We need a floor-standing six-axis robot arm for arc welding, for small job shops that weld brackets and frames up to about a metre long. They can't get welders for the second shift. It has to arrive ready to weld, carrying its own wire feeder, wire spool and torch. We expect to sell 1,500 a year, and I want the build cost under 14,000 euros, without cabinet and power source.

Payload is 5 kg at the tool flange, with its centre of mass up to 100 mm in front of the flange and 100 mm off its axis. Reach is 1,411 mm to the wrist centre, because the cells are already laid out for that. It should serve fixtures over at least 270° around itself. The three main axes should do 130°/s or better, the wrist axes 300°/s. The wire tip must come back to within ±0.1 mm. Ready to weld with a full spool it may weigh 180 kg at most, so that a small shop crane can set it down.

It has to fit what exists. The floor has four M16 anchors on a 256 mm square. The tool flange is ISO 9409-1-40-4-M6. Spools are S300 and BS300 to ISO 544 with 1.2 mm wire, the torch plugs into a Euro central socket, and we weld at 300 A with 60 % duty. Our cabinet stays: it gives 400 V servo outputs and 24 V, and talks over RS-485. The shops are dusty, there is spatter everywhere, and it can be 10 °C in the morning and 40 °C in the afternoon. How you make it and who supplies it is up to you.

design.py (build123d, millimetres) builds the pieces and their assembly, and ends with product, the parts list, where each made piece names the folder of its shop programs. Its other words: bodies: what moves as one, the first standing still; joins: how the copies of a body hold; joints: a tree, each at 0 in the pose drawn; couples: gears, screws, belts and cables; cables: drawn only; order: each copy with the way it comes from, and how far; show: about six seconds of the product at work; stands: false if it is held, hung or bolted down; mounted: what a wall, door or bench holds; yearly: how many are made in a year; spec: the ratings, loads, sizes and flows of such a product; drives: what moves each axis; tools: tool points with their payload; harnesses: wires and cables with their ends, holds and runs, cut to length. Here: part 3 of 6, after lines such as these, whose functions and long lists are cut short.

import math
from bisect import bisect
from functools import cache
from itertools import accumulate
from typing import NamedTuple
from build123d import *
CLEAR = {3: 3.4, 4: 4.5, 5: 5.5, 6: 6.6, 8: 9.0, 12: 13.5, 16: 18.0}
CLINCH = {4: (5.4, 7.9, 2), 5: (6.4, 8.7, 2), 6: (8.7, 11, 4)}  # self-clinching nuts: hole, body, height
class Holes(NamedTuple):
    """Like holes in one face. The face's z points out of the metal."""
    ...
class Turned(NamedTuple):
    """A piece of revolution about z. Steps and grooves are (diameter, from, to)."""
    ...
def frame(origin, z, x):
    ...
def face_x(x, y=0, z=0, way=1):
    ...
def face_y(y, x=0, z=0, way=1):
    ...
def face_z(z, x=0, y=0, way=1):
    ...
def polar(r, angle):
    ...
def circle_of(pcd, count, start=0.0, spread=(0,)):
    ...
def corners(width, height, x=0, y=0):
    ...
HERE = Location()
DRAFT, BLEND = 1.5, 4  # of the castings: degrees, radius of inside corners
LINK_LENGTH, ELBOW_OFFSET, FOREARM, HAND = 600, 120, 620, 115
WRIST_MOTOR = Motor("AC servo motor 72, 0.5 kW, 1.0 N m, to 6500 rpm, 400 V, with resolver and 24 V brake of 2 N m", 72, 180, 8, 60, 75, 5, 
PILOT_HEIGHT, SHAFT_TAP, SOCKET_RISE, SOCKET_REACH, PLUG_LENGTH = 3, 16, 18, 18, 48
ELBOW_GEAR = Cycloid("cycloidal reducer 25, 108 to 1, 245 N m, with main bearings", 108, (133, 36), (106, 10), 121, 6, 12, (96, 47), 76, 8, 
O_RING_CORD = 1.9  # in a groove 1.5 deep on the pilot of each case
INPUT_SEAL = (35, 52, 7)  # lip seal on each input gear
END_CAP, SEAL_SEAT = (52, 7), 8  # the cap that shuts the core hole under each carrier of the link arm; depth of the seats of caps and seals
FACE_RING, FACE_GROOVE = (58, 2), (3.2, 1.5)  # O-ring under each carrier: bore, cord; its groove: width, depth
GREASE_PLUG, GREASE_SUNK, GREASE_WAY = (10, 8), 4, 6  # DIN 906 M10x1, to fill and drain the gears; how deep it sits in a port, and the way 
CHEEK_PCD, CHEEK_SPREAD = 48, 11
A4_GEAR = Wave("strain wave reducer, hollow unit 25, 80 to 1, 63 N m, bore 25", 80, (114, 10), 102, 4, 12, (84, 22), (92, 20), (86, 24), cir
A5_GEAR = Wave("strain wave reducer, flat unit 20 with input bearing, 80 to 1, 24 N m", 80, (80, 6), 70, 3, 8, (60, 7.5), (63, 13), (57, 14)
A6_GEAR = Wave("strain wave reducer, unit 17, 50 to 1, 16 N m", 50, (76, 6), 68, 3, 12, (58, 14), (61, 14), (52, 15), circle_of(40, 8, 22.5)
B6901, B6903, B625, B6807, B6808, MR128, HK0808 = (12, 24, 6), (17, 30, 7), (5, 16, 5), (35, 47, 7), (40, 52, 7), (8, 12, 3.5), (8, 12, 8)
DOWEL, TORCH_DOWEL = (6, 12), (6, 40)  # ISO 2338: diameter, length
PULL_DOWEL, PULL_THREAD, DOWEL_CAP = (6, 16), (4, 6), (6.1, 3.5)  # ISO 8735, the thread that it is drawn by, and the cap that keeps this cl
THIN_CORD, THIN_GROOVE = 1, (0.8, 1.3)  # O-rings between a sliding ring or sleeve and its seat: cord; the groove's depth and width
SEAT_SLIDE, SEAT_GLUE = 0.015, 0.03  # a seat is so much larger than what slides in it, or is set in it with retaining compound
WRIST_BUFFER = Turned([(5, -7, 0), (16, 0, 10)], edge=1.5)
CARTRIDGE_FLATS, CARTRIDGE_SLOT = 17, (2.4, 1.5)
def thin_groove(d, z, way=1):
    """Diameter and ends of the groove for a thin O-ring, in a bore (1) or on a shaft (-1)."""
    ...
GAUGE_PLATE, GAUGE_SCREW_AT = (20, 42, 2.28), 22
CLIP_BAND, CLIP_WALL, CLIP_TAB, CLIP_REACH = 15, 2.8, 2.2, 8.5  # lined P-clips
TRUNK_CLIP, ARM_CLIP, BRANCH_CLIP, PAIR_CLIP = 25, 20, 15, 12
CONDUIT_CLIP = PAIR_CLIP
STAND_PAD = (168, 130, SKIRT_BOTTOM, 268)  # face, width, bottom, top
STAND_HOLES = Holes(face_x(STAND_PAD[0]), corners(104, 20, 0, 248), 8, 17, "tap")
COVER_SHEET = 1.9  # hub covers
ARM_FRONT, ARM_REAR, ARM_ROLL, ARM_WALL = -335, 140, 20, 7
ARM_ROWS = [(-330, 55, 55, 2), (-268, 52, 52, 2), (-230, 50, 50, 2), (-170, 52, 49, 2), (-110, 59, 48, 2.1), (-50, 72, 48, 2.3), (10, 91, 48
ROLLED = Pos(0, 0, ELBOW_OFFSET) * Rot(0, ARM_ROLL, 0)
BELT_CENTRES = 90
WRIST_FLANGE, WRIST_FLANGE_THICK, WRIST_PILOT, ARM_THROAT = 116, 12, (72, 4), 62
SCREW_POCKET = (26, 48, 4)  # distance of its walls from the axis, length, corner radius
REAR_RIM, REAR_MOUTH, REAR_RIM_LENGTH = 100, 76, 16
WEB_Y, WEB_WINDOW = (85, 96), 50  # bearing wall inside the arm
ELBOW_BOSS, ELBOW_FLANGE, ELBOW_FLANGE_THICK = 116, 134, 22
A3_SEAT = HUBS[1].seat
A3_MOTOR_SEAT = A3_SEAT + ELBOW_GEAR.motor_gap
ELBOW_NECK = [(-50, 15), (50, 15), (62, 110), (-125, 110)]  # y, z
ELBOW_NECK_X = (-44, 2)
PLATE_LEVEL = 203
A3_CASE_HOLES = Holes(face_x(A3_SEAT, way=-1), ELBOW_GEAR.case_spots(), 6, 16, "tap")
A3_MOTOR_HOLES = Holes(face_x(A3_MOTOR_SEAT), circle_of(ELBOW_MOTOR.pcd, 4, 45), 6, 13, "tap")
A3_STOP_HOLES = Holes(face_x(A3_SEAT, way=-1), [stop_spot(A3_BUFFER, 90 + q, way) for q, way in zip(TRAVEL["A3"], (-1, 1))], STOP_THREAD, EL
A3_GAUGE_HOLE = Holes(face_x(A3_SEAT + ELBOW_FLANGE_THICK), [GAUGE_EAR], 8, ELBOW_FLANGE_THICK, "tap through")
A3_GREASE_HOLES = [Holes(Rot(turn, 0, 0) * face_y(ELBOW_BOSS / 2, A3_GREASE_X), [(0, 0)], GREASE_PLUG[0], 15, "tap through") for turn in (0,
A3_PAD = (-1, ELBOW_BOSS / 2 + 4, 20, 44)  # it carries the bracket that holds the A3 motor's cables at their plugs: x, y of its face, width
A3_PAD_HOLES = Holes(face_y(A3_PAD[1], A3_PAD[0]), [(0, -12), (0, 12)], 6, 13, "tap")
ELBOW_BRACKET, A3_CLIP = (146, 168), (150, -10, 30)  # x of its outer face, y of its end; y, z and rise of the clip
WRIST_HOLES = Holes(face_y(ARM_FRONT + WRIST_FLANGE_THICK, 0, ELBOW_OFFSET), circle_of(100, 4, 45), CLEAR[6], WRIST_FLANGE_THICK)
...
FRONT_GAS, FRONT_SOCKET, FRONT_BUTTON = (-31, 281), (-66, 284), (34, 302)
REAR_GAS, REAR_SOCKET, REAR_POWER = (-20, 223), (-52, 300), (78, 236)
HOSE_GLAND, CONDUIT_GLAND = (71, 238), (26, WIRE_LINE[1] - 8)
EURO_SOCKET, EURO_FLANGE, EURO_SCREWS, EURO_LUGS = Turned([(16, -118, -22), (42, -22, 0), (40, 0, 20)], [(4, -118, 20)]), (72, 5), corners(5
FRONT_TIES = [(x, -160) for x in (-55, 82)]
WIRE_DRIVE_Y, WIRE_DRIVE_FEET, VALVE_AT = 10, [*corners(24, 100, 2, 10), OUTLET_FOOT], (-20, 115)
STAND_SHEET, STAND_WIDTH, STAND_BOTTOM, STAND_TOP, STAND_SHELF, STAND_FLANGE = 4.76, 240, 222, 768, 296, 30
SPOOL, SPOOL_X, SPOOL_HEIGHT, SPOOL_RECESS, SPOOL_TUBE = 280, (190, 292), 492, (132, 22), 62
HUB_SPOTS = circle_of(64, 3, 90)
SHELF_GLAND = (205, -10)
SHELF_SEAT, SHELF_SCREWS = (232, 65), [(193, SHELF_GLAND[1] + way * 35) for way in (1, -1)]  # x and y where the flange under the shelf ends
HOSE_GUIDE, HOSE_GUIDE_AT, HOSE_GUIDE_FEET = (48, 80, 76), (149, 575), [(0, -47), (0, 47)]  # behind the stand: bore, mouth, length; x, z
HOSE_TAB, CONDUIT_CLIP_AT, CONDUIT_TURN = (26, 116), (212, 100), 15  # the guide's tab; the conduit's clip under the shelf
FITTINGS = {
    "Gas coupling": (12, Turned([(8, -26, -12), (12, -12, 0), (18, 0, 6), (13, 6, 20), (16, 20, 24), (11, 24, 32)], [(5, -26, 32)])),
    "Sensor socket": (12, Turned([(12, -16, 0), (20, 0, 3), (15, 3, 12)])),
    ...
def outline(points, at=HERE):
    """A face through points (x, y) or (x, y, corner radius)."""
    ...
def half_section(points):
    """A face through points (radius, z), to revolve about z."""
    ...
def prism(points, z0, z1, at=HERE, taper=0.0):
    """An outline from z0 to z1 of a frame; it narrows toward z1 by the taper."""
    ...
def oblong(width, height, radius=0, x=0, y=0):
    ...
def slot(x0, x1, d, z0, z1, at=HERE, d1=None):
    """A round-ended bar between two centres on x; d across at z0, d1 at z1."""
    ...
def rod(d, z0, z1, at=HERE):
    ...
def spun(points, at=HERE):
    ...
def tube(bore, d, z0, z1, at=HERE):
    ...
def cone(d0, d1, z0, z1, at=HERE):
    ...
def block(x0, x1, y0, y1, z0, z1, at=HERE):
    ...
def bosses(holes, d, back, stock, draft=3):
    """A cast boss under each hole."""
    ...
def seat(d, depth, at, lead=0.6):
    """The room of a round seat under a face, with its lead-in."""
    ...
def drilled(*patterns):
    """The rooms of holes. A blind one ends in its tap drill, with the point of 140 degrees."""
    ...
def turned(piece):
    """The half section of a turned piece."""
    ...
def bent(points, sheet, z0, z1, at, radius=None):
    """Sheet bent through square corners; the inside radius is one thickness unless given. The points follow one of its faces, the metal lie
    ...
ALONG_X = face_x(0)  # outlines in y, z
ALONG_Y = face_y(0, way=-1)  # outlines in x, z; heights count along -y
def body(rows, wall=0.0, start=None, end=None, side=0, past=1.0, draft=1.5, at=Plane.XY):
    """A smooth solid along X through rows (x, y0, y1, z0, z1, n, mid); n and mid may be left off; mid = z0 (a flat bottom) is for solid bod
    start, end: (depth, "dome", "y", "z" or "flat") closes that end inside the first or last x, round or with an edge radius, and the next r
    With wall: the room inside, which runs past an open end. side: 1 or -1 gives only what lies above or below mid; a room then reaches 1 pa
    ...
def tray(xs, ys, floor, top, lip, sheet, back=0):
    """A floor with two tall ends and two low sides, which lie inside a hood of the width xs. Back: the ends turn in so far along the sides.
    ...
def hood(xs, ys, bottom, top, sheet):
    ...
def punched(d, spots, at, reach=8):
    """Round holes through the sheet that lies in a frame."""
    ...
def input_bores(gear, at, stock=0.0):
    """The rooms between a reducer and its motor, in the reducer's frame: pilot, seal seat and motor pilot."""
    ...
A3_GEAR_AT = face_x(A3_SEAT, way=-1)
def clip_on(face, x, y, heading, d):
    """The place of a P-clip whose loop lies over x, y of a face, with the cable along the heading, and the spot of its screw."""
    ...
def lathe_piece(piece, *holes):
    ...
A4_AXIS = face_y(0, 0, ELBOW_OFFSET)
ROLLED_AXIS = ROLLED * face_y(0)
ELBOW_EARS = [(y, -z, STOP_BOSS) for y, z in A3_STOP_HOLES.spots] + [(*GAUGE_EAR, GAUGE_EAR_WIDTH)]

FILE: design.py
def arm_casting(stock=0.0):
    rows = [(y, -half, half, -thick, thick, n, 0) for y, half, thick, n in ARM_ROWS]
    along = Plane(ROLLED * frame((0, 0, 0), (0, 0, 1), (0, 1, 0)))
    flange_back = A3_SEAT + ELBOW_FLANGE_THICK
    with BuildPart() as outer:
        add(body(rows, at=along))
        add(prism(ELBOW_NECK, *ELBOW_NECK_X, ALONG_X))
        fillet(outer.edges(Select.NEW), 2 * BLEND)
        add(spun([(0, ARM_FRONT - stock), (WRIST_FLANGE / 2, ARM_FRONT - stock), (WRIST_FLANGE / 2, ARM_FRONT + WRIST_FLANGE_THICK + 2, 3), (WRIST_FLANGE / 2 - 7, ARM_FRONT + 26), (0, ARM_FRONT + 26)], A4_AXIS))
        add(slot(-BELT_CENTRES, BELT_CENTRES, REAR_RIM + 2, ARM_REAR - REAR_RIM_LENGTH, ARM_REAR + stock, ROLLED_AXIS))
        add(spun([(0, A3_SEAT - stock), (ELBOW_FLANGE / 2, A3_SEAT - stock), (ELBOW_FLANGE / 2, flange_back - 1, 3), (ELBOW_BOSS / 2, flange_back + 4, 5), (ELBOW_BOSS / 2, A3_MOTOR_SEAT + stock), (0, A3_MOTOR_SEAT + stock)], ALONG_X))
        add([*bosses(A3_GAUGE_HOLE, 20, 4, stock), prism(oblong(*A3_PAD[2:], 4), -14, 0, A3_PAD_HOLES.face)])
        add([slot(40, math.hypot(y, z), width, A3_SEAT - stock, flange_back, ALONG_X * Rot(0, 0, math.degrees(math.atan2(z, y)))) for y, z, width in ELBOW_EARS])
        add(prism(oblong(BELT_COVER[0] + 1.2, BELT_COVER[1] + 1.2, 6), -BELT_PAD, 0, BELT_WINDOW_AT, DRAFT))
        for x, y in PLATE_HOLES.spots:
            add(Solid.make_loft([Wire.make_circle(20, Plane(origin=(x - 11.1, y, 148))), Wire.make_circle(10.6 - stock / 6, Plane(origin=(x + stock / 5, y, PLATE_LEVEL + stock)))], ruled=True))
    with BuildPart() as room:
        add(body(rows[1:], ARM_WALL, at=along))
        add(prism([(-36, 40), (38, 40), (50, 118), (-108, 118)], ELBOW_NECK_X[0] + 8, ELBOW_NECK_X[1] - 8, ALONG_X))
        add([rod(ELBOW_BOSS, -60, 20, ALONG_X), block(-160, 160, -60, 60, *WEB_Y, ROLLED_AXIS), block(-160, 160, -60, 60, ARM_REAR - REAR_RIM_LENGTH + 1, ARM_REAR, ROLLED_AXIS)], mode=Mode.SUBTRACT)
        add([rod(20, -24, 0, at) for at in PLATE_HOLES.places()], mode=Mode.SUBTRACT)
        add(cone(ARM_THROAT, ARM_THROAT + 0.1, ARM_FRONT - 6, -258, A4_AXIS))
        add([rod(B6807[1] - 6, WEB_Y[0] - 2, WEB_Y[1] + 2, A4_AXIS), *[rod(WEB_WINDOW, WEB_Y[0] - 2, WEB_Y[1] + 2, ROLLED_AXIS * Pos(u, 0, 0)) for u in (-72, 72)]])
        add(slot(-BELT_CENTRES, BELT_CENTRES, REAR_MOUTH, ARM_REAR - REAR_RIM_LENGTH - 1, ARM_REAR + 6, ROLLED_AXIS))
        add([prism(oblong(*BELT_WINDOW, 6, way * BELT_WINDOW_X), -BELT_PAD, 0, BELT_WINDOW_AT) for way in (1, -1)])
        add(input_bores(ELBOW_GEAR, A3_GEAR_AT, 2.5) + [spun([(0, -5), (44, -5), (44, -ELBOW_GEAR.motor_gap + 18, 6), (0, -ELBOW_GEAR.motor_gap + 18)], A3_GEAR_AT)])
    return outer.part, room.part


def screw_pocket(way, inset=0):
    """The outline in y, z of a pocket for a wrist screw, above or below the axis."""
    wall, length, radius = SCREW_POCKET
    return oblong(length - 2 * inset, 50 - 2 * inset, max(radius - inset, 0), ARM_FRONT + WRIST_FLANGE_THICK + length / 2, ELBOW_OFFSET + way * (wall + 25))

def make_arm():
    outer, room = arm_casting()
    with BuildPart() as arm:
        add(outer)
        add(room, mode=Mode.SUBTRACT)
        add(input_bores(ELBOW_GEAR, A3_GEAR_AT) + [seat(*WRIST_PILOT, face_y(ARM_FRONT, 0, ELBOW_OFFSET, -1)), seat(B6807[1] + SEAT_SLIDE, WEB_Y[1] - WEB_Y[0] + 0.5, face_y(WEB_Y[1], 0, ELBOW_OFFSET))], mode=Mode.SUBTRACT)
        add(rod(*thin_groove(B6807[1], SEAT_RING_Y), A4_AXIS), mode=Mode.SUBTRACT)
        add([prism(screw_pocket(j), i * SCREW_POCKET[0], i * 62, ALONG_X) for i in (1, -1) for j in (1, -1)], mode=Mode.SUBTRACT)
        add(drilled(A3_CASE_HOLES, A3_MOTOR_HOLES, A3_STOP_HOLES, A3_GAUGE_HOLE, WRIST_HOLES, REAR_HOLES, REAR_DOWEL_HOLES, BELT_COVER_HOLES, PLATE_HOLES, A3_PAD_HOLES, *A3_GREASE_HOLES), mode=Mode.SUBTRACT)
    return arm.part


A3_CLIP_FACE = face_x(ELBOW_BRACKET[0])
A3_CLIP_AT, A3_CLIP_SPOT = clip_on(A3_CLIP_FACE, A3_CLIP[0], A3_CLIP[1], 180 + A3_CLIP[2], PAIR_CLIP)


def make_elbow_bracket():
    (x, y, width, height), (outer, end) = A3_PAD, ELBOW_BRACKET
    with BuildPart() as bracket:
        add(bent([(x - width / 2, y), (outer, y), (outer, end)], PLATE_SHEET, -height / 2, height / 2, HERE, PLATE_BEND))
        add(punched(CLEAR[6], A3_PAD_HOLES.spots, A3_PAD_HOLES.face) + punched(CLINCH[6][0], [A3_CLIP_SPOT], A3_CLIP_FACE), mode=Mode.SUBTRACT)
    return bracket.part


def make_belt_cover():
    with BuildPart() as cover:
        with BuildSketch():
            RectangleRounded(*BELT_COVER, 5)
            with Locations(*BELT_COVER_HOLES.spots):
                Circle(CLEAR[4] / 2, mode=Mode.SUBTRACT)
        extrude(amount=COVER_SHEET)
    return cover.part


PILOT_SLOT = WRIST_MOTOR.pilot + 0.2
PILOT_TRAVEL = [sorted((way * (BELT_CENTRES - BELT_SLACK), way * (BELT_CENTRES + BELT_SHIFT))) for way in (1, -1)]


def motor_flange_casting(stock=0.0):
    (_, low), (x5, middle), (_, high) = MOTOR_SEATS
    with BuildPart() as outer:
        add(slot(-BELT_CENTRES, BELT_CENTRES, REAR_RIM + 2, -stock, low + stock, d1=REAR_RIM + 1.4))
        add(prism(oblong(-x5 + MOTOR_BLOCK - 4, MOTOR_BLOCK + 1, 12, x5 / 2 - 2.5), 2, middle + stock, taper=DRAFT))
        add(prism(oblong(MOTOR_BLOCK + 2, MOTOR_BLOCK + 2, 10), 2, high + stock, taper=DRAFT))
    with BuildPart() as room:
        add(slot(x5, 0, BELT_ROOM[0] + 2, -4, BELT_ROOM[1], d1=BELT_ROOM[0]))
        add(cone(COUPLING_ROOM + 4, COUPLING_ROOM, 0, high + 4))
        add([cone(PILOT_SLOT - 3, PILOT_SLOT - 4.5, -4, z + 4, Pos(x, 0, 0)) for x, z in MOTOR_SEATS[:2]])
    return outer.part, room.part


TALL_BLOCK = oblong(MOTOR_BLOCK, MOTOR_BLOCK, 9)
BOTH_BLOCKS = [TALL_BLOCK[0], *oblong(MOTOR_BLOCK, MOTOR_BLOCK, 12, MOTOR_SEATS[1][0])[1:3], TALL_BLOCK[3]]


def make_motor_flange():
    outer, room = motor_flange_casting()
    with BuildPart() as flange:
        add(outer)
        add(room, mode=Mode.SUBTRACT)
        add([slot(*ends, PILOT_SLOT, -1, z + 1) for ends, (_, z) in zip(PILOT_TRAVEL, MOTOR_SEATS)], mode=Mode.SUBTRACT)
        add([prism(oblong(300, 120), z, 80) - prism(island, 0, 90) for island, (_, z) in zip((BOTH_BLOCKS, TALL_BLOCK), MOTOR_SEATS)], mode=Mode.SUBTRACT)
        add(seat(WRIST_MOTOR.pilot, PILOT_HEIGHT + 0.5, face_z(MOTOR_SEATS[2][1])), mode=Mode.SUBTRACT)
        add(drilled(MOTOR_FLANGE_HOLES, FLANGE_DOWEL_HOLES, COUPLING_PLUG_HOLE, *WRIST_MOTOR_HOLES, *JACK_HOLES), mode=Mode.SUBTRACT)
    return flange.part


def flat(d, z0, z1, angle=0):
    """What a flat on the +x side takes off a shaft."""
    return block(d / 2 - FLAT, d, -d, d, z0, z1, Rot(0, 0, angle))


def squared(z0, z1):
    """What the four flats of a square take off a rod."""
    return [block((ROD_SQUARE - SQUARE_PLAY) / 2, ROD, -ROD, ROD, z0, z1, Rot(0, 0, 90 * k)) for k in range(4)]


def keyseat(z):
    """For a key that is centred at z, on the +x side."""
    return slot(z - (KEY[2] - KEY[0]) / 2, z + (KEY[2] - KEY[0]) / 2, KEY[0], B6903[0] / 2 - KEYSEAT, B6903[0], frame((0, 0, 0), (1, 0, 0), (0, 0, 1)))


BEVEL_FLAT = (BEVEL_SCREW_Z - 3.5, BEVEL_SCREW_Z + 3.5)
A4_FLAT = (4, 14)
A5_ROD_SQUARES = [(A5_ROD.outer[0][1] - 1, -A5_SEAT - A5_GEAR.hub[1]), (OUTER_ROW, OUTER_CLIP + 1)]
INNER_KEY, OUTER_KEY, HAND_KEY = INNER_CLIP - 4.5, OUTER_CLIP - 4.5, A6_COLLAR_END + 6


def shaft(piece, *cuts):
    with BuildPart() as part:
        revolve(turned(piece), Axis.Z)
        add(list(cuts), mode=Mode.SUBTRACT)
    return part.part


def make_a4_tube():
    return shaft(A4_TUBE, flat(B6807[0], *A4_FLAT), rod(*thin_groove(B6903[1], CREEP_RING_Z)))


def make_a5_tube():
    return shaft(A5_TUBE, flat(B6903[0], *BEVEL_FLAT))


def make_a6_rod():
    return shaft(A6_ROD, flat(ROD_SEAT, *BEVEL_FLAT))


def make_distance_tube():
    return lathe_piece(DISTANCE_TUBE)


def make_rod_washer():
    return lathe_piece(ROD_WASHER)


def make_nose_plug():
    return shaft(NOSE_PLUG, block(-10, 10, -CARTRIDGE_SLOT[0] / 2, CARTRIDGE_SLOT[0] / 2, -CARTRIDGE_SLOT[1], 1))


def make_a5_rod():
    return shaft(A5_ROD, *squared(*A5_ROD_SQUARES[0]), *squared(*A5_ROD_SQUARES[1]))


def make_hollow_shaft():
    return shaft(HOLLOW_SHAFT, flat(B6903[0], *BEVEL_FLAT), keyseat(INNER_KEY), seat(*NEEDLE_SEAT, face_z(SHAFT_START, way=-1), HOLLOW_SHAFT.edge))


def make_a5_cross_shaft():
    return shaft(A5_CROSS_SHAFT, flat(B6903[0], *BEVEL_FLAT), keyseat(OUTER_KEY))


def make_a6_cross_shaft():
    return shaft(A6_CROSS_SHAFT, flat(B6903[0], *BEVEL_FLAT), keyseat(INNER_KEY))


def make_a6_input_shaft():
    return shaft(A6_INPUT_SHAFT, flat(B6903[0], *BEVEL_FLAT), keyseat(HAND_KEY), *drilled(A6_NOTCH, A6_DRAW_HOLE))


def make_short_roller_pin():
    return lathe_piece(ROLLER_PINS[0], *ROLLER_PIN_HOLES[0])


def make_long_roller_pin():
    return lathe_piece(ROLLER_PINS[1], *ROLLER_PIN_HOLES[1])


def make_bearing_spacer():
    return lathe_piece(SPACER)


def make_a4_coupling():
    return lathe_piece(A4_COUPLING, A4_SET_SCREWS, A4_NOTCH)


# ================================================================ wrist
def make_wrist_housing():
    with BuildPart() as housing:
        revolve(turned(WRIST_HOUSING), Axis.Z)
        add(block(HOUSING_FLAT, WRIST_FLANGE, -40, 40, HOUSING_FLAT_Z - 12, HOUSING_FLAT_Z + 12), mode=Mode.SUBTRACT)
        add(drilled(A4_FLANGE_HOLES, HOUSING_HOLES, *A4_GAUGE_HOLES), mode=Mode.SUBTRACT)
    return housing.part


FORK_AXIS = face_y(0)
GEAR_SIDE = face_x(0, way=-1)
BEVEL_ROOM_END, CROSS_BORE_END = A6_STATION + 9, 11  # where the bores for the mitre gears end


def fork_casting(stock=0.0):
    rows = [(y, -half, half, far, near, n, 0) for y, half, far, near, n in FORK_ROWS]
    with BuildPart() as outer:
        add(body(rows, start=(-FORK_ROWS[0][0], "z"), at=Plane(origin=(0, 0, 0), x_dir=(0, 1, 0), z_dir=(1, 0, 0))))
        add([block(CHEEK_FACE, 80, -60, 220, -70, 70), block(-80, 80, FORK_REAR + stock, 220, -70, 70)], mode=Mode.SUBTRACT)
        add(slot(0, A5_STATION, GEAR_CASE + 2.4, 30, GEAR_RIM + stock, GEAR_SIDE, GEAR_CASE - stock / 20))
        fillet(outer.edges(Select.NEW).sort_by(Axis.Y)[-1], BLEND)
        add([slot(30, A5_GAUGE_RADIUS, FORK_LUG + 1, -FORK_GAP[0], GEAR_FLOOR - 1, GEAR_SIDE * Rot(0, 0, 90), FORK_LUG), *bosses(A5_GAUGE_HOLE, 21, 2, stock)])
    with BuildPart() as room:
        add(prism([(-60, 62), (-60, -62)] + [(y, -z, r) for y, z, r in SCOOP[::-1]] + SCOOP, *FORK_GAP, ALONG_X))
        add(rod(CHEEK_PAD, CHEEK_SEAT - stock, FORK_GAP[1] + 1, ALONG_X), mode=Mode.SUBTRACT)
        add([rod(SLEEVE_BORE - 6, BEVEL_ROOM_END + 3, FORK_REAR + 6, FORK_AXIS), rod(A4_GEAR.nose[0] - 4, FORK_SEAT + FORK_PILOT + 3, FORK_REAR + 6, FORK_AXIS)])
        add([rod(WRIST_BUFFER.outer[1][0] + 4, 0, 12, h.face) for h in A5_BUFFER_HOLES])
        add(prism(oblong(NOSE_SPOT + 8, 30, 3, 0, NOSE_FACE - 17), -20, 20))
        add([rod(SLEEVE_BORE - 6, CROSS_BORE_END + 2, GEAR_FLOOR + 4, at) for at in STATIONS])
        add(slot(0, A5_STATION, GEAR_ROOM - 5, GEAR_FLOOR + 2.5, GEAR_RIM + 6, GEAR_SIDE, GEAR_ROOM - 3))
    return outer.part, room.part


def make_fork():
    outer, room = fork_casting()
    with BuildPart() as fork:
        add(outer)
        add(room, mode=Mode.SUBTRACT)
        add(slot(0, A5_STATION, GEAR_ROOM, GEAR_FLOOR, GEAR_RIM + 1, GEAR_SIDE), mode=Mode.SUBTRACT)
        add([seat(SLEEVE_BORE, GEAR_FLOOR - (CROSS_BORE_END if k else 38), at * Pos(0, 0, GEAR_FLOOR)) for k, at in enumerate(STATIONS)], mode=Mode.SUBTRACT)
        add(tube(FORK_BAND[0], WRIST_FLANGE, FORK_REAR - FORK_BAND[1], FORK_REAR + 1, FORK_AXIS), mode=Mode.SUBTRACT)
        sleeve_seat = A5_STATION + GEAR_FLOOR
        add([rod(A4_GEAR.nose[0] + 2, FORK_SEAT + FORK_PILOT, FORK_REAR + 1, FORK_AXIS), seat(A4_GEAR.output[0], FORK_PILOT, face_y(FORK_SEAT + FORK_PILOT)), rod(SLEEVE.outer[1][0] + 1, sleeve_seat, FORK_REAR, FORK_AXIS)], mode=Mode.SUBTRACT)
        add([seat(SLEEVE_BORE, sleeve_seat - BEVEL_ROOM_END, face_y(sleeve_seat)), rod(NOSE_WAY, NOSE_FACE, BEVEL_ROOM_END + 1, FORK_AXIS)], mode=Mode.SUBTRACT)
        add([rod(NOSE_SPOT, NOSE_FACE - 3, NOSE_FACE, FORK_AXIS), rod(B625[1] + SEAT_SLIDE, NOSE_FACE, NOSE_SHOULDER, FORK_AXIS)], mode=Mode.SUBTRACT)
        along, across = polar(CHEEK_PCD / 2, CHEEK_SPREAD)
        add([slot(-across, across, CHEEK_SLOT[0], -CHEEK_SLOT[1], 1, face_x(CHEEK_FACE) * Rot(0, 0, 45 + 90 * k) * Pos(0, along, 0)) for k in range(4)], mode=Mode.SUBTRACT)
        add(drilled(FORK_HOLES, CHEEK_HOLES, CHEEK_DOWEL_HOLES, GEAR_CASE_HOLES, ROLLER_TAPS, NOSE_HOLE, A5_GAUGE_HOLE, *SLEEVE_TAPS, *FORK_GREASE_HOLES, *A5_BUFFER_HOLES), mode=Mode.SUBTRACT)
    return fork.part


def make_gear_cover():
    with BuildPart() as cover:
        add(slot(0, A5_STATION, GEAR_CASE + 1, 0, GEAR_COVER))
        chamfer(cover.faces().sort_by(Axis.Z)[-1].edges(), 0.8)
        add(slot(0, A5_STATION, GEAR_ROOM, -1, GEAR_COVER_RECESS), mode=Mode.SUBTRACT)
        add(drilled(GEAR_COVER_HOLES), mode=Mode.SUBTRACT)
    return cover.part


SWIVEL_BORE, HAND_BORE_END, A5_PILOT_DEPTH = 44, 11, 10


def swivel_casting(stock=0.0):
    x, y = SWIVEL_GAUGE
    with BuildPart() as outer:
        add(rod(SWIVEL_BARREL, SWIVEL_FAR - stock, A5_SEAT + stock, ALONG_X))
        add(spun([(0, 10), (SWIVEL_NECK / 2 - 6, 10), (SWIVEL_NECK / 2 - 6, 42, 12), (SWIVEL_NECK / 2, 56, 12), (SWIVEL_NECK / 2 + 0.5, A6_SEAT + stock), (0, A6_SEAT + stock)], HAND_STATION))
        add(prism([(y - 11, -11, 9), (y + 11, -11, 9), (y + 10, GAUGE_SCREW_AT + 9, 7), (y - 10, GAUGE_SCREW_AT + 9, 7)], 12, x + stock, ALONG_X))
        add(bosses(A5_NOTCH, 16, 14, stock))
        fillet(outer.edges(Select.NEW), BLEND - 2)
    with BuildPart() as room:
        add(rod(SWIVEL_BORE, SWIVEL_FAR - 6, A5_SEAT + 6, ALONG_X))
        add([rod(SLEEVE_BORE - 5, 0, A6_SEAT, HAND_STATION), rod(A6_GEAR.body[0] - 5, GEAR_FLOOR + 2.5, A6_SEAT + 6, HAND_STATION)])
    return outer.part, room.part


def make_swivel_housing():
    outer, room = swivel_casting()
    with BuildPart() as swivel:
        add(outer)
        add(room, mode=Mode.SUBTRACT)
        add([rod(SWIVEL_BARREL + 4, A5_SEAT, A5_SEAT + 15, ALONG_X), seat(A5_GEAR.body[0], A5_PILOT_DEPTH, face_x(A5_SEAT)), seat(B6808[1] + SEAT_GLUE, SWIVEL_BEARING_DEPTH, face_x(SWIVEL_FAR, way=-1))], mode=Mode.SUBTRACT)
        add(rod(SWIVEL_RELIEF[0], SWIVEL_FAR, SWIVEL_FAR + SWIVEL_BEARING_DEPTH + SWIVEL_RELIEF[1], ALONG_X), mode=Mode.SUBTRACT)
        add([seat(A6_GEAR.body[0], A6_SEAT - GEAR_FLOOR, HAND_STATION * Pos(0, 0, A6_SEAT)), seat(SLEEVE_BORE, GEAR_FLOOR - HAND_BORE_END, HAND_STATION * Pos(0, 0, GEAR_FLOOR))], mode=Mode.SUBTRACT)
        add([rod(*thin_groove(w.body[0], PILOT_RING_Z), holes.face) for w, holes in ((A5_GEAR, A5_FLANGE_HOLES), (A6_GEAR, A6_FLANGE_HOLES))], mode=Mode.SUBTRACT)
        add(drilled(A5_FLANGE_HOLES, A6_FLANGE_HOLES, HAND_SLEEVE_TAPS, A5_NOTCH, *SWIVEL_GAUGE_HOLES, *SWIVEL_GREASE_HOLES), mode=Mode.SUBTRACT)
    return swivel.part


def make_bearing_sleeve():
    with BuildPart() as sleeve:
        revolve(turned(SLEEVE), Axis.Z)
        add([block(way * SLEEVE_FLATS / 2, way * 40, -40, 40, 0, 60) for way in (1, -1)], mode=Mode.SUBTRACT)
        add(drilled(SLEEVE_HOLES), mode=Mode.SUBTRACT)
    return sleeve.part


def make_sleeve_shim():
    with BuildPart() as shim:
        with BuildSketch(Plane.XY.offset(GEAR_FLOOR)):
            Circle(SLEEVE.outer[1][0] / 2)
            Rectangle(SLEEVE_FLATS, 60, mode=Mode.INTERSECT)
            Circle(SLEEVE_BORE / 2 + 0.1, mode=Mode.SUBTRACT)
            with Locations(*SLEEVE_SPOTS):
                Circle(CLEAR[3] / 2, mode=Mode.SUBTRACT)
        extrude(amount=SHIM)
    return shim.part


def flank(module, teeth, radius, backlash):
    """Half the angle that an involute tooth of 20 degrees fills at a radius."""
    pitch, pressure = module * teeth / 2, math.radians(20)
    here = math.acos(min(pitch * math.cos(pressure) / radius, 1))
    return math.degrees((math.pi * module / 2 - backlash) / (2 * pitch) + math.tan(pressure) - pressure - math.tan(here) + here)


KEYWAY_TOP = B6903[0] / 2 + KEY[1] - KEYSEAT + 0.3
BEVEL_SET_SCREW = Holes(face_x(BEVEL_HUB / 2), [(0, BEVEL_SCREW_Z)], 4, 10.5, "tap through")


def make_mitre_gear(hand):
    """A spiral mitre gear of the right (1) or the left (-1) hand. The cones' apex is the origin, and the heel of a tooth stands on +x."""
    distance, teeth = BEVEL_MODULE * BEVEL_TEETH / math.sqrt(2), BEVEL_TEETH * math.sqrt(2)
    tip, lean = math.tan(math.radians(45) + math.atan(BEVEL_MODULE / distance)), hand * math.tan(math.radians(BEVEL_SPIRAL))
    sides = [], []
    for height in (-1.25, 0, 1.25):
        radius = distance + height * BEVEL_MODULE
        out, across = polar(radius, 180 / teeth - flank(BEVEL_MODULE, teeth, radius, BACKLASH))
        beyond = math.hypot(distance, out - distance, across) - distance
        for side, way in zip(sides, (1, -1)):
            side.append(Vector(out / math.sqrt(2), way * across + lean * beyond, (2 * distance - out) / math.sqrt(2)))

    def gap(size):
        left, right = ([p * size for p in side] for side in sides)
        wire = Wire([Edge.make_three_point_arc(*left), Edge.make_line(left[2], right[2]), Edge.make_three_point_arc(*right[::-1]), Edge.make_line(right[0], left[0])])
        return wire.moved(Rot(0, 0, math.degrees(lean * math.sqrt(2) * math.log(size))))

    cutter, end, bore = Solid.make_loft([gap(size) for size in (0.6, 0.75, 0.9, 1.05, 1.2)]), SLEEVE.outer[0][1], MITRE_BORE
    with BuildPart() as gear:
        revolve(half_section([(bore / 2, BEVEL_TOE), (BEVEL_TOE * tip, BEVEL_TOE), (BEVEL_OUTSIDE / 2, BEVEL_OUTSIDE / 2 / tip), (BEVEL_OUTSIDE / 2, BEVEL_BACK), (BEVEL_HUB / 2, BEVEL_BACK), (BEVEL_HUB / 2, end - 0.6), (WRIST_PULLEY_BOSS[0] / 2, end - 0.6), (WRIST_PULLEY_BOSS[0] / 2, end), (bore / 2, end)]), Axis.Z)
        add([cutter.moved(Rot(0, 0, (k + 0.5) * 360 / BEVEL_TEETH)) for k in range(BEVEL_TEETH)] + drilled(BEVEL_SET_SCREW), mode=Mode.SUBTRACT)
    return gear.part


def make_gear_bush():
    return lathe_piece(GEAR_BUSH, GEAR_BUSH_HOLE)


def make_tool_flange():
    return lathe_piece(TOOL_FLANGE, TOOL_HOLES, TOOL_PIN_HOLE, FLANGE_SCREW_HOLES)


# ================================================================ welding gear
def make_insulating_disc():
    return lathe_piece(INSULATOR, DISC_HOLES, DISC_TAPS, *DISC_PIN_HOLES)

def make_torch_spacer():
    return lathe_piece(TORCH_SPACER, SPACER_HOLES, SPACER_PIN_HOLES)


def make_torch_bracket():
    with BuildPart() as bracket:
        extrude(outline([(y, z, 6 if (y, z) == BRACKET_PROFILE[4] else 0) for y, z in BRACKET_PROFILE], face_x(-BRACKET_WIDTH / 2)), amount=BRACKET_WIDTH, dir=(1, 0, 0))
        add(drilled(BRACKET_FOOT_HOLES, BRACKET_TORCH_HOLES, BRACKET_PIN_HOLES, BRACKET_TORCH_PIN_HOLES), mode=Mode.SUBTRACT)
    return bracket.part


ELBOW_CLIP_FACE = face_x(PLATE_EAR[0], way=-1)
ELBOW_CLIP_AT, ELBOW_CLIP_SPOT = clip_on(ELBOW_CLIP_FACE, ELBOW_CLIP[0], -ELBOW_CLIP[1], -ELBOW_CLIP_RISE, ARM_CLIP)
WING_CLIPS_AT = [clip_on(face_z(FEEDER_FLOOR), WING_CLIP_X, y, -90, ARM_CLIP) for y in WING_CLIPS]
VALVE_FEET = [(VALVE_AT[0] + way * 24, VALVE_AT[1]) for way in (1, -1)]
FLOOR_SCREWS = WIRE_DRIVE_FEET + VALVE_FEET + FRONT_TIES
DROP_FACE = face_x(DROP_X[0], way=-1)
DROP_CLIP_AT, DROP_CLIP_SPOT = clip_on(DROP_FACE, DROP_Y, -DROP_CLIP_Z, 0, ARM_CLIP)


def make_drop_bracket():
    with BuildPart() as bracket:
        add(bent([(DROP_X[1], PLATE_LEVEL), (DROP_X[0], PLATE_LEVEL), (DROP_X[0], DROP_CLIP_Z - 8)], PLATE_SHEET, -DROP_Y - DROP_WIDTH / 2, -DROP_Y + DROP_WIDTH / 2, ALONG_Y, PLATE_BEND))
        add(punched(CLINCH[6][0], DROP_SCREWS, PLATE_HOLES.face) + punched(CLINCH[6][0], [DROP_CLIP_SPOT], DROP_FACE), mode=Mode.SUBTRACT)
    return bracket.part


def make_feeder_plate():
    t, (x0, x1), (y0, y1), (ear, ear_y, ear_end) = PLATE_SHEET, PLATE_X, PLATE_Y, PLATE_EAR
    with BuildPart() as plate:
        add(bent([(y0, PLATE_LEVEL), (y1, PLATE_LEVEL), (y1, PLATE_WALL_TOP)], t, x0, x1 - 3 * t, ALONG_X, PLATE_BEND))
        add(bent([(0, PLATE_LEVEL), (x1 - t, PLATE_LEVEL), (x1 - t, FEEDER_FLOOR - PLATE_LIP)], t, -y0, -y1 + 3 * t, ALONG_Y, PLATE_BEND))
        add(bent([(x1, y1 - 95), (x1, y1), (0, y1)], t, PLATE_LEVEL + 3 * t, PLATE_WALL_TOP, HERE, PLATE_BEND))
        add(prism([(y1 - 95, PLATE_LEVEL + 3 * t + 6), (y1 - 24, PLATE_WALL_TOP), (y1 - 96, PLATE_WALL_TOP)], x1 - 8, x1 + 1, ALONG_X), mode=Mode.SUBTRACT)
        add(bent([(ear + t, ear_end), (ear + t, PLATE_LEVEL), (0, PLATE_LEVEL)], t, -ear_y[0], -ear_y[1], ALONG_Y, PLATE_BEND))
        add(prism([(0, PLATE_WING[1]), (0, PLATE_WING[2]), (PLATE_WING[0], PLATE_WING[2], 8), (*PLATE_WING[:2], 8)], PLATE_LEVEL, FEEDER_FLOOR))
        add(punched(CLEAR[8], PLATE_HOLES.spots, PLATE_HOLES.face) + punched(32.5, [HOSE_GLAND], face_y(y1, way=-1)) + punched(20.5, [CONDUIT_GLAND], face_y(y1, way=-1)) + punched(CLINCH[5][0], FLOOR_SCREWS, PLATE_HOLES.face), mode=Mode.SUBTRACT)
        add(punched(CLINCH[6][0], [ELBOW_CLIP_SPOT], ELBOW_CLIP_FACE) + punched(CLINCH[6][0], [spot for _, spot in WING_CLIPS_AT], PLATE_HOLES.face) + punched(CLEAR[6], DROP_SCREWS, PLATE_HOLES.face), mode=Mode.SUBTRACT)
    return plate.part


FEEDER_FRONT = face_y(FEEDER_Y[0] + FEEDER_SHEET, way=-1)
FEEDER_REAR = face_y(FEEDER_Y[1]) * Rot(0, 0, 180)
EURO_AT = FEEDER_FRONT * Pos(*WIRE_LINE, 0)
# panel, x, z of what sits in the feeder's ends
FEEDER_FITTINGS = [("Gas coupling", FEEDER_FRONT, FRONT_GAS), ("Sensor socket", FEEDER_FRONT, FRONT_SOCKET), ("Inching button", FEEDER_FRONT, FRONT_BUTTON)]
FEEDER_FITTINGS += [(name, FEEDER_REAR, (-x, z)) for name, (x, z) in (("Wire inlet", WIRE_LINE), ("Gas coupling", REAR_GAS), ("Feeder socket", REAR_SOCKET), ("Current socket", REAR_POWER))]


def make_feeder_chassis():
    with BuildPart() as chassis:
        add(tray(FEEDER_X, (FEEDER_Y[0] + FEEDER_SHEET, FEEDER_Y[1]), FEEDER_FLOOR, FEEDER_TOP - 2.5 * FEEDER_SHEET, FEEDER_LIP, FEEDER_SHEET, FEEDER_RETURN))
        add([hole for name, panel, spot in FEEDER_FITTINGS for hole in punched(FITTINGS[name][0] + 0.3, [spot], panel)], mode=Mode.SUBTRACT)
        add(punched(CLEAR[8], PLATE_HOLES.spots, face_z(FEEDER_FLOOR)) + punched(CLEAR[5], FLOOR_SCREWS, face_z(FEEDER_FLOOR)) + punched(CLINCH[5][0], FEEDER_KNOBS, face_x(0), 150), mode=Mode.SUBTRACT)
        add(punched(CLINCH[4][0], HOOD_SCREWS, face_x(FEEDER_X[0])) + punched(CLINCH[4][0], EURO_SCREWS, EURO_AT) + punched(EURO_SOCKET.outer[1][0] + 0.3, [(0, 0)], EURO_AT), mode=Mode.SUBTRACT)
    return chassis.part


def make_feeder_hood():
    t, (x0, x1), (y0, y1) = FEEDER_SHEET, FEEDER_X, FEEDER_Y
    with BuildPart() as cover:
        add(hood(FEEDER_X, (y0 + 2.5 * t, y1), FEEDER_FLOOR + 2, FEEDER_TOP, t))
        add(bent([(0, FEEDER_TOP), (y0, FEEDER_TOP), (y0, FEEDER_TOP - HOOD_LIP)], t, x0 + 2.5 * t, x1 - 2.5 * t, ALONG_X))
        add(punched(CLEAR[5], FEEDER_KNOBS, face_x(0), 150) + punched(CLEAR[4], HOOD_SCREWS, face_x(x0)), mode=Mode.SUBTRACT)
    return cover.part


SPOOL_AT = face_x(0, 0, SPOOL_HEIGHT)
STAND_FACE = STAND_PAD[0] + STAND_SHEET
SHELF_LEVEL = STAND_TOP - STAND_SHEET
GUIDE_FOOT = face_y(STAND_WIDTH / 2, *HOSE_GUIDE_AT)
SHELF_CLIP = face_z(SHELF_LEVEL, *CONDUIT_CLIP_AT, -1) * Rot(0, 0, 180 - CONDUIT_TURN)


def make_spool_stand():
    t, x, half, (guide_x, guide_z) = STAND_SHEET, STAND_PAD[0], STAND_WIDTH / 2, HOSE_GUIDE_AT
    with BuildPart() as stand:
        add([block(x, STAND_FACE, 3 * t - half, half - 3 * t, STAND_BOTTOM, STAND_TOP / 2), bent([(SHELF_SEAT[0], SHELF_LEVEL), (x, SHELF_LEVEL), (x, STAND_TOP / 2)], t, -SHELF_SEAT[1], half - 3 * t, ALONG_Y)])
        add(bent([(STAND_FACE - STAND_FLANGE, -half), (STAND_FACE, -half), (STAND_FACE, half), (STAND_FACE - STAND_FLANGE, half)], t, STAND_PAD[3] + 8, SHELF_LEVEL - 3 * t, HERE))
        add(block(STAND_FACE - STAND_FLANGE - 1, STAND_FACE + 1, half - 3 * t, half + 1, guide_z + HOSE_TAB[1] / 2, STAND_TOP), mode=Mode.SUBTRACT)  # the plugs of A4 swing past above the rear flange
        add(prism([(px, pz, 6 * (px < guide_x)) for px, pz in corners(*HOSE_TAB, guide_x, guide_z)], -half, t - half, ALONG_Y))
        add(punched(CLEAR[8], STAND_HOLES.spots, STAND_HOLES.face) + punched(CLEAR[6], HUB_SPOTS, SPOOL_AT * Pos(0, 0, x)) + punched(32.5, [SHELF_GLAND], face_z(SHELF_LEVEL)), mode=Mode.SUBTRACT)
        add(punched(CLINCH[6][0], HOSE_GUIDE_FEET, GUIDE_FOOT) + punched(CLINCH[6][0], SHELF_SCREWS, face_z(SHELF_LEVEL)), mode=Mode.SUBTRACT)
    return stand.part


def make_spool_shelf():
    half = STAND_WIDTH / 2
    with BuildPart() as shelf:
        add(bent([(half, STAND_TOP), (-half, STAND_TOP), (-half, STAND_TOP - STAND_FLANGE)], STAND_SHEET, STAND_FACE + 1, STAND_SHELF, ALONG_X))
        add(punched(32.5, [SHELF_GLAND], face_z(STAND_TOP)) + punched(CLEAR[6], SHELF_SCREWS, face_z(STAND_TOP)) + punched(CLINCH[6][0], [(CONDUIT_CLIP / 2 + CLIP_REACH, 0)], SHELF_CLIP), mode=Mode.SUBTRACT)
    return shelf.part


# ================================================================ bought units
def solid_of(*adds, cuts=()):
    with BuildPart() as part:
        add(list(adds))
        if cuts:
            add(list(cuts), mode=Mode.SUBTRACT)
    return part.part


def hexagon(flats, z0, z1, at=HERE):
    return prism([polar(flats / math.sqrt(3), 60 * k) for k in range(6)], z0, z1, at)


def octagon(side, cut):
    return [p for k in range(4) for p in ((Rot(0, 0, 90 * k) * Pos(side / 2, way * (side / 2 - cut), 0)).position for way in (-1, 1)) for p in [(p.X, p.Y, 2)]]


def motor_inside(m):
    """Bore of the housing, and the spans along z of front bearing, winding, brake, rear bearing and resolver."""
    return 0.8 * m.side, [(-m.length * a, -m.length * b) for a, b in ((0.11, 0.04), (0.6, 0.14), (0.78, 0.63), (0.86, 0.8), (0.96, 0.88))]


@cache
def make_motor_housing(m):
    bore, (front, winding, brake, rear, resolver) = motor_inside(m)
    d, groove = m.shaft[0], m.screw + 0.5
    with BuildPart() as housing:
        add(prism(octagon(m.side, 0.075 * m.side), -m.length, 0))
        add([block(m.pcd / math.sqrt(8) - groove, m.side, m.pcd / math.sqrt(8) - groove, m.side, -m.length, -m.flange, Rot(0, 0, 90 * k)) for k in range(4)], mode=Mode.SUBTRACT)
        add([prism(oblong(2 * m.side, 2 * m.side), z, z + 1) - prism(oblong(m.side - 1.6, m.side - 1.6), z, z + 1) for z in (winding[1], rear[1])], mode=Mode.SUBTRACT)
        add([cone(m.pilot - 0.04, m.pilot - 0.04, 0, PILOT_HEIGHT), hexagon(0.3 * m.side, -m.length - 0.07 * m.side, -m.length)])
        heads = [Pos(x, y, -m.length) for x, y in corners(*[2 * (m.pcd / math.sqrt(8) - groove - 0.7 * m.screw)] * 2)]
        add([rod(1.1 * m.screw, -0.5 * m.screw, 0, at) - hexagon(0.5 * m.screw, -m.screw, 0, at) for at in heads])
        add(punched(CLEAR[m.screw] + (m is WRIST_MOTOR) * 1.5, circle_of(m.pcd, 4, 45), HERE, m.flange), mode=Mode.SUBTRACT)
        add([rod(d + 0.6, winding[1], 4), rod(2 * d, *front), rod(bore, brake[0], winding[1]), rod(2 * d, rear[0], brake[0]), rod(0.5 * m.side, resolver[0] - 1, rear[0])], mode=Mode.SUBTRACT)
    return housing.part


@cache
def make_motor_stator(m):
    bore, spans = motor_inside(m)
    z0, z1 = spans[1]
    return solid_of(spun([(0.3 * bore, z0 + 12), (0.3 * bore, z1 - 12), (0.33 * bore, z1 - 12), (0.33 * bore, z1 - 1, 3), (0.46 * bore, z1 - 1, 3), (0.46 * bore, z1 - 12), (bore / 2, z1 - 12), (bore / 2, z0 + 12), (0.46 * bore, z0 + 12), (0.46 * bore, z0, 3), (0.33 * bore, z0, 3), (0.33 * bore, z0 + 12)]))


@cache
def make_motor_rotor(m):
    """Shaft with its key or flat, magnet pack, brake disc and resolver rotor."""
    bore, (_, winding, brake, _, resolver) = motor_inside(m)
    d, length = m.shaft
    pack = [rod(0.6 * bore - 1, winding[0] + 12, winding[1] - 12), rod(0.8 * bore, brake[1] - 4, brake[1]), rod(0.25 * m.side, resolver[0], resolver[1])]
    key = [] if m is WRIST_MOTOR else [block(0, d / 2 + 2.5, -m.key / 2, m.key / 2, 10, length - 3)]
    return solid_of(spun([(0, resolver[0]), (d / 2, resolver[0]), (d / 2, length - 0.8), (d / 2 - 0.8, length), (0, length)]), *pack, *key, cuts=[flat(d, 5, length + 1)] if m is WRIST_MOTOR else [rod(6, length - SHAFT_TAP, length)])


@cache
def make_motor_brake(m):
    bore, spans = motor_inside(m)
    return solid_of(tube(m.shaft[0] + 2, bore, spans[2][0], spans[2][1] - 4.3))


@cache
def make_motor_resolver(m):
    return solid_of(tube(0.25 * m.side + 1, 0.5 * m.side, *motor_inside(m)[1][4]))


@cache
def make_motor_bearing(m):
    front = motor_inside(m)[1][0]
    return solid_of(tube(m.shaft[0] + 0.1, 2 * m.shaft[0], 0, min(front[1] - front[0], 0.06 * m.length)))


@cache
def make_motor_socket(m):
    """An angled socket: it stands on z = 0 and opens along +x."""
    d, mouth = m.plug - 3, face_x(0, 0, SOCKET_RISE)
    return solid_of(prism(oblong(d, d, 3), 0, 4), rod(d - 2, 0, SOCKET_RISE), Solid.make_sphere(d / 2 + 0.2).moved(Pos(0, 0, SOCKET_RISE) * Rot(0, 90, 0)), rod(d, 0, SOCKET_REACH + 8, mouth))


@cache
def make_motor_plug(d):
    return lathe_piece(Turned([(d, 0, 16), (d - 3, 16, PLUG_LENGTH - 10), (d - 7, PLUG_LENGTH - 10, PLUG_LENGTH)], [(d - 3, 0, 8), (0, 8, PLUG_LENGTH)], edge=0.6))


def cycloid_inside(g):
    """Bore of the pin ring, radius of the crankshafts' circle, width of a main bearing, and the posts of the carrier."""
    ring, cranks = g.carrier[0] + 3, 0.24 * g.carrier[0]
    return ring, cranks, g.case[1] / 4, [polar(0.31 * g.carrier[0], 60 + 120 * k) for k in range(3)]


@cache
def make_cycloid_case(g):
    ring = cycloid_inside(g)[0]
    shell = Turned([(g.pilot[0] - 0.04, -g.pilot[1], 0), (g.case[0], 0, g.case[1])], [(ring, -g.pilot[1], g.case[1])], [(g.pilot[0] - 3, -7, -4.5)], 0.6)
    return lathe_piece(shell, Holes(face_z(g.case[1]), g.case_spots(), CLEAR[g.screw], g.case[1]))


@cache
def make_cycloid_o_ring(g):
    return Torus((g.pilot[0] - 3 + O_RING_CORD) / 2, O_RING_CORD / 2).moved(Pos(0, 0, -5.75))


@cache
def make_cycloid_bearing(g):
    ring, _, width, _ = cycloid_inside(g)
    return solid_of(tube(0.88 * ring, ring, 0, width))


def disc_levels(g):
    return g.case[1] * 0.07, g.case[1] * 0.24  # lower face of the first disc, thickness


@cache
def make_cycloid_carrier(g):
    ring, cranks, width, posts = cycloid_inside(g)
    low, thick = disc_levels(g)
    top, d = g.carrier[1], g.carrier[0]
    with BuildPart() as carrier:
        add([rod(0.88 * ring - 0.2, 1 - g.pilot[1], low - 0.3), rod(0.88 * ring - 0.2, low + 2 * thick + 1.3, g.case[1] + 1), cone(d - 0.04, d - 0.04, g.case[1] + 0.4, top)])
        add(punched(0.16 * d, posts, Pos(0, 0, low + thick), thick + 2))
        add([rod(37, -g.pilot[1], top - 20), rod(24, 0, top)] + [rod(0.09 * d + 0.2, -g.pilot[1], top - 3, Pos(*spot, 0)) for spot in circle_of(2 * cranks, 3)], mode=Mode.SUBTRACT)
        add([rod(2 * cranks - 17, top - 11, top - 2, Pos(*spot, 0)) for spot in circle_of(2 * cranks, 3)], mode=Mode.SUBTRACT)
        add(drilled(Holes(face_z(top), g.carrier_spots(), g.carrier_screw, 1.9 * g.carrier_screw), Holes(face_z(top), [(g.dowel, 0)], DOWEL[0], DOWEL[1] / 2 + 1)), mode=Mode.SUBTRACT)
    return carrier.part


@cache
def make_cycloid_disc(g):
    """Drawn to the roots of its lobes, 1.3 off centre."""
    ring, cranks, _, posts = cycloid_inside(g)
    thick, d = disc_levels(g)[1], g.carrier[0]
    return solid_of(rod(ring - 3.2, 0, thick, Pos(0, 1.3, 0)), cuts=[rod(40, 0, thick), *punched(0.16 * d + 3, posts, HERE, 20), *punched(0.09 * d + 0.1, circle_of(2 * cranks, 3), HERE, 20)])


@cache
def make_cycloid_crank(g):
    """A crankshaft with its spur gear, drawn to the pitch circle."""
    top = g.carrier[1]
    return solid_of(rod(0.09 * g.carrier[0], 1 - g.pilot[1], top - 4), rod(2 * cycloid_inside(g)[1] - 18.4, top - 10.7, top - 3))


@cache
def make_input_gear(g):
    m, start = g.motor, PILOT_HEIGHT + 1 - g.motor_gap
    end = m.shaft[1] - g.motor_gap
    return solid_of(spun([(0, start), (INPUT_SEAL[0] / 2 - 1, start), (INPUT_SEAL[0] / 2, start + 1), (INPUT_SEAL[0] / 2, end + 8), (9, end + 12), (9, g.carrier[1] - 3), (0, g.carrier[1] - 3)]), cuts=[rod(m.shaft[0], start, end), rod(CLEAR[6], end, g.carrier[1]), block(0, m.shaft[0] / 2 + 2.8, -m.key / 2, m.key / 2, start, end)])


def make_input_seal():
    bore, d, width = INPUT_SEAL
    return solid_of(spun([(bore / 2, 4), (bore / 2 + 1.5, 0), (d / 2, 0), (d / 2, width), (d / 2 - 2, width), (d / 2 - 2, 2), (bore / 2 + 2.5, 2), (bore / 2 + 2, 6), (bore / 2, 5)]))


def make_lip_seal(size):
    """The lip points down."""
    bore, d, width = size
    return solid_of(spun([(bore / 2, 0.6), (bore / 2 + 0.4, 0.2), (bore / 2 + 1, width - 1), (d / 2 - 0.6, width - 1), (d / 2 - 0.6, 0), (d / 2, 0), (d / 2, width), (bore / 2 + 0.5, width), (bore / 2, 1.2)]))


def make_end_cap():
    d, height = END_CAP
    return solid_of(spun([(0, 0), (d / 2, 0, 1), (d / 2, height), (d / 2 - 2, height), (d / 2 - 2, 2), (0, 2)]))


def make_face_ring():
    return Torus(sum(FACE_RING) / 2, FACE_RING[1] / 2)


def make_grease_plug():
    d, length = GREASE_PLUG
    return solid_of(lathe_piece(Turned([(d, -length, 0)], edge=0.6)), cuts=[hexagon(5, -4, 1)])


def wave_inside(w):
    """Diameter of the flexspline, lower face of the output ring, and the lower face of the teeth."""
    return w.body[0] - 12, w.output[1] - 2 * w.output_screw - 1.5, 2.5 - w.body[1]


@cache
def make_wave_housing(w):
    cup, ring, teeth = wave_inside(w)
    nose, top = w.nose
    shell = Turned([(w.body[0] - 0.04, -w.body[1], 0), (w.flange[0], 0, w.flange[1]), (nose, w.flange[1], top)], [(w.hub[0] + 0.4, -w.body[1], teeth - 0.5), (cup + 0.5, teeth - 0.5, ring - 0.3), (w.output[0] + 0.5, ring - 0.3, top)], edge=0.4)
    return lathe_piece(shell, Holes(face_z(w.flange[1]), w.flange_spots(), CLEAR[w.screw], w.flange[1]))


@cache
def make_wave_output(w):
    cup, ring, teeth = wave_inside(w)
    bore = w.hub[0] + 0.4 if w is A4_GEAR else 0
    recess = {A5_GEAR.name: [Holes(face_z(w.output[1]), CHEEK_DOWEL_HOLES.spots, PULL_DOWEL[0], 7)], A6_GEAR.name: [Holes(face_z(w.output[1]), [(0, 0)], FLANGE_SPIGOT[0], FLANGE_SPIGOT[1] + 0.5), A6_PLUG_HOLE]}.get(w.name, [])
    return lathe_piece(Turned([(cup, teeth, ring), (w.output[0] - 0.04, ring, w.output[1])], [(cup - 2, teeth, ring), (bore, ring, w.output[1])], edge=0.2), Holes(face_z(w.output[1]), w.output_spots, w.output_screw, 2 * w.output_screw + 0.5), *recess)


def keyed_bore(z0, z1):
    return [rod(JOURNAL + 0.03, z0, z1), block(0, KEYWAY_TOP, -KEY[0] / 2, KEY[0] / 2, z0, z1)]


def square_bore(z0, z1):
    return [prism(corners(ROD_SQUARE, ROD_SQUARE), z0, z1)]


@cache
def make_wave_generator(w):
    cup, ring, teeth = wave_inside(w)
    d, low = w.hub
    top = {A4_GEAR.name: w.output[1] - 2, A5_GEAR.name: min(ring - 0.3, teeth + 12), A6_GEAR.name: A6_DRAW_SEAT}[w.name]
    socket = {
        A4_GEAR.name: [rod(25, low, top), flat(d, low + 4, low + 14)],
        A5_GEAR.name: square_bore(low, top) + drilled(ROD_SCREW_HOLE),
        A6_GEAR.name: [*keyed_bore(low, low + 13), rod(CLEAR[A6_DRAW_HOLE.d], low, top)],
    }
    return solid_of(rod(d, low, top), rod(cup - 2.4, teeth, teeth + 8), cuts=socket[w.name])


PULLEY_LENGTH = PULLEY_HUB[1] + PULLEY_FACE + 2 * PULLEY_FLANGE[1]
PULLEY_MIDDLE = PULLEY_HUB[1] + PULLEY_FLANGE[1] + PULLEY_FACE / 2


def pulley_teeth(count):
    """The flanks of a groove lie on those of the belt's tooth, whose tip stays clear of the floor."""
    pitch, (wide, narrow) = count * BELT_PITCH / 2 / math.pi, BELT_TOOTH_WIDTHS
    half = lambda depth: (wide + TOOTH_PLAY - (wide - narrow) * (depth - BELT_BACK) / (BELT_TOOTH - BELT_BACK)) / 2
    mouth, floor = BELT_BACK + 0.02, BELT_TOOTH + 0.2
    return [polar(pitch - depth, (k + 0.5) * 360 / count + way * math.degrees(half(depth) / pitch)) for k in range(count) for depth, way in ((mouth, -1), (floor, -1), (floor, 1), (mouth, 1))]


def clamp_screw(x, y, z):
    """The seat of a screw's head in a hub that is slit on its +x side."""
    return face_y(y, x, z)


def slit_hub(at, d, length):
    """The rooms of the slit and of the screw across it."""
    x, y, z = at.position
    return [block(0, 40, -0.6, 0.6, z - length / 2, z + length / 2), rod(d, -30, 0, at), rod(CLEAR[d], -y, 0, at), rod(2 * d, 0, 30, at)]


def pulley_screw(bore):
    return clamp_screw(bore / 2 + PULLEY_SCREW[0], PULLEY_SCREW[1], PULLEY_HUB[1] / 2 - 0.5)


@cache
def make_pulley(bore):
    """T5, with a clamp hub whose end lies on z = 0. Those of the motors have no flanges, and a chamfer that leads them into their belts."""
    low = PULLEY_HUB[1] + PULLEY_FLANGE[1]
    with BuildPart() as pulley:
        add([rod(min(PULLEY_HUB[0], bore + 26), 0, low), prism(pulley_teeth(PULLEY_TEETH), low, low + PULLEY_FACE)])
        if bore == WRIST_MOTOR.shaft[0]:
            tips, end = PULLEY_TEETH * BELT_PITCH / 2 / math.pi - BELT_BACK, low + PULLEY_FACE
            add(spun([(tips - PULLEY_CHAMFER, end), (tips + 1, end), (tips + 1, end - PULLEY_CHAMFER - 1)]), mode=Mode.SUBTRACT)
        else:
            add([rod(PULLEY_FLANGE[0], PULLEY_HUB[1], low), rod(PULLEY_FLANGE[0], low + PULLEY_FACE, PULLEY_LENGTH)])
        add([rod(bore, -1, PULLEY_LENGTH + 1), block(-0.6, 40, -0.6, 40, PULLEY_HUB[1] - 1, PULLEY_HUB[1]), *slit_hub(pulley_screw(bore), 3, PULLEY_HUB[1] - 1)], mode=Mode.SUBTRACT)
    return pulley.part


def make_wrist_pulley(flanged, keyed=True):
    flange, rim = WRIST_PULLEY_FLANGE
    with BuildPart() as pulley:
        add(prism(pulley_teeth(WRIST_TEETH), 0, WRIST_PULLEY))
        if flanged:
            add([rod(flange, z, z + rim) for z in (0, WRIST_PULLEY - rim)])
        if keyed:
            add(rod(WRIST_PULLEY_BOSS[0], -WRIST_PULLEY_BOSS[1], 0))
        add((keyed_bore if keyed else square_bore)(-5, WRIST_PULLEY + 1), mode=Mode.SUBTRACT)
    return pulley.part


BELLOWS_SCREWS = [clamp_screw(*BELLOWS_SCREW, z) for z in (BELLOWS_HUB / 2, BELLOWS[1] - BELLOWS_HUB / 2)]


def make_bellows_coupling():
    (d, length), hub = BELLOWS, BELLOWS_HUB
    folds = [(r, hub + 2 * k + z) for k in range(6) for r, z in ((d / 2 - 4, 1), (d / 2 - 1, 1), (d / 2 - 1, 2), (d / 2 - 4, 2))]
    with BuildPart() as coupling:
        revolve(half_section([(ROD / 2, 0), (d / 2, 0), (d / 2, hub), (d / 2 - 4, hub), *folds, (d / 2 - 4, length - hub), (d / 2, length - hub), (d / 2, length), (WRIST_MOTOR.shaft[0] / 2, length), (WRIST_MOTOR.shaft[0] / 2, length - hub), (d / 2 - 5, length - hub), (d / 2 - 5, hub), (ROD / 2, hub)]), Axis.Z)
        add([room for at in BELLOWS_SCREWS for room in slit_hub(at, 4, hub)], mode=Mode.SUBTRACT)
    return coupling.part


def make_belt(centres, teeth, width, roller=0):
    """T5 round two like pulleys, the first at the origin and the second on +x. Roller: the x at which one lifts the upper strand."""
    r = teeth * BELT_PITCH / 2 / math.pi
    half, lift = centres + math.pi * r, ROLLER_LIFT + 0.1 if roller else 0

    def at(s, h):
        way, s = (1, s) if s < half else (-1, s - half)
        x, y = (s - centres / 2, r + h) if s < centres else (centres / 2 + (r + h) * math.sin(turn := (s - centres) / r), (r + h) * math.cos(turn))
        return centres / 2 + way * x, way * y + (lift * min(s / roller, (centres - s) / (centres - roller)) if roller and way > 0 and s < centres else 0)

    wide, narrow = BELT_TOOTH_WIDTHS
    inside = [at((k + 0.5) * BELT_PITCH + u / 2, -h) for k in range(round(2 * half / BELT_PITCH)) for u, h in ((-wide, BELT_BACK), (-narrow, BELT_TOOTH), (narrow, BELT_TOOTH), (wide, BELT_BACK))]
    strand = [prism([(0, r), (0, r + 0.5), at(roller, 0.5), (centres, r + 0.5), (centres, r)], -width / 2, width / 2)] if roller else []
    return solid_of(slot(0, centres, 2 * r + 1, -width / 2, width / 2), *strand, cuts=[prism(inside, -width, width)])


@cache
def make_ring(size, inner):
    """One ring of a ball bearing, the outer with balls and seals."""
    bore, d, width = size
    split = bore + 0.32 * (d - bore)
    return lathe_piece(Turned([(split, 0, width)], [(bore, 0, width)], edge=0.3) if inner else Turned([(d, 0, width)], [(split + 0.4, 0, width)], edge=0.3))


def make_floating_ring(size, inner):
    """One ring of a bearing that slides in its seat or on its sleeve. Only the row of balls in the raceway keeps the sliding ring in its place."""
    bore, d, width = size
    with BuildPart() as ring:
        add(make_ring(size, inner))
        with Locations((0, 0, width / 2)):
            Torus((bore + d) / 4, 0.15 * (d - bore) + 0.05 * inner, mode=Mode.SUBTRACT if inner else Mode.ADD)
    return ring.part


def make_needle_bearing():
    return lathe_piece(Turned([(HK0808[1], 0, HK0808[2])], [(HK0808[0] + 0.03, 0, HK0808[2])], edge=0.3))


def make_snap_ring():
    gap = math.degrees(2 * math.asin(SNAP_GAP / ROD))
    with BuildPart() as ring:
        Torus(ROD / 2, SNAP_WIRE / 2, major_angle=360 - gap, rotation=(0, 0, gap / 2))
    return ring.part


def make_thin_ring(d, way=1):
    return Torus((d + way * THIN_GROOVE[0]) / 2, THIN_CORD / 2)


def make_key():
    return solid_of(slot(-(KEY[2] - KEY[0]) / 2, (KEY[2] - KEY[0]) / 2, KEY[0], 0, KEY[1]))


def make_circlip():
    inner = CLIP_GROOVE[0] / 2
    lugs = [rod(3.6, 0, 1, Pos(way * 3.4, -9.8, 0)) for way in (1, -1)]
    return solid_of(rod(2 * inner + 3.7, 0, 1, Pos(0, 0.45, 0)), *lugs, cuts=[rod(2 * inner, 0, 1), block(-1.65, 1.65, -20, 0, 0, 1), *punched(1.7, [(3.4, -9.8), (-3.4, -9.8)], HERE)])
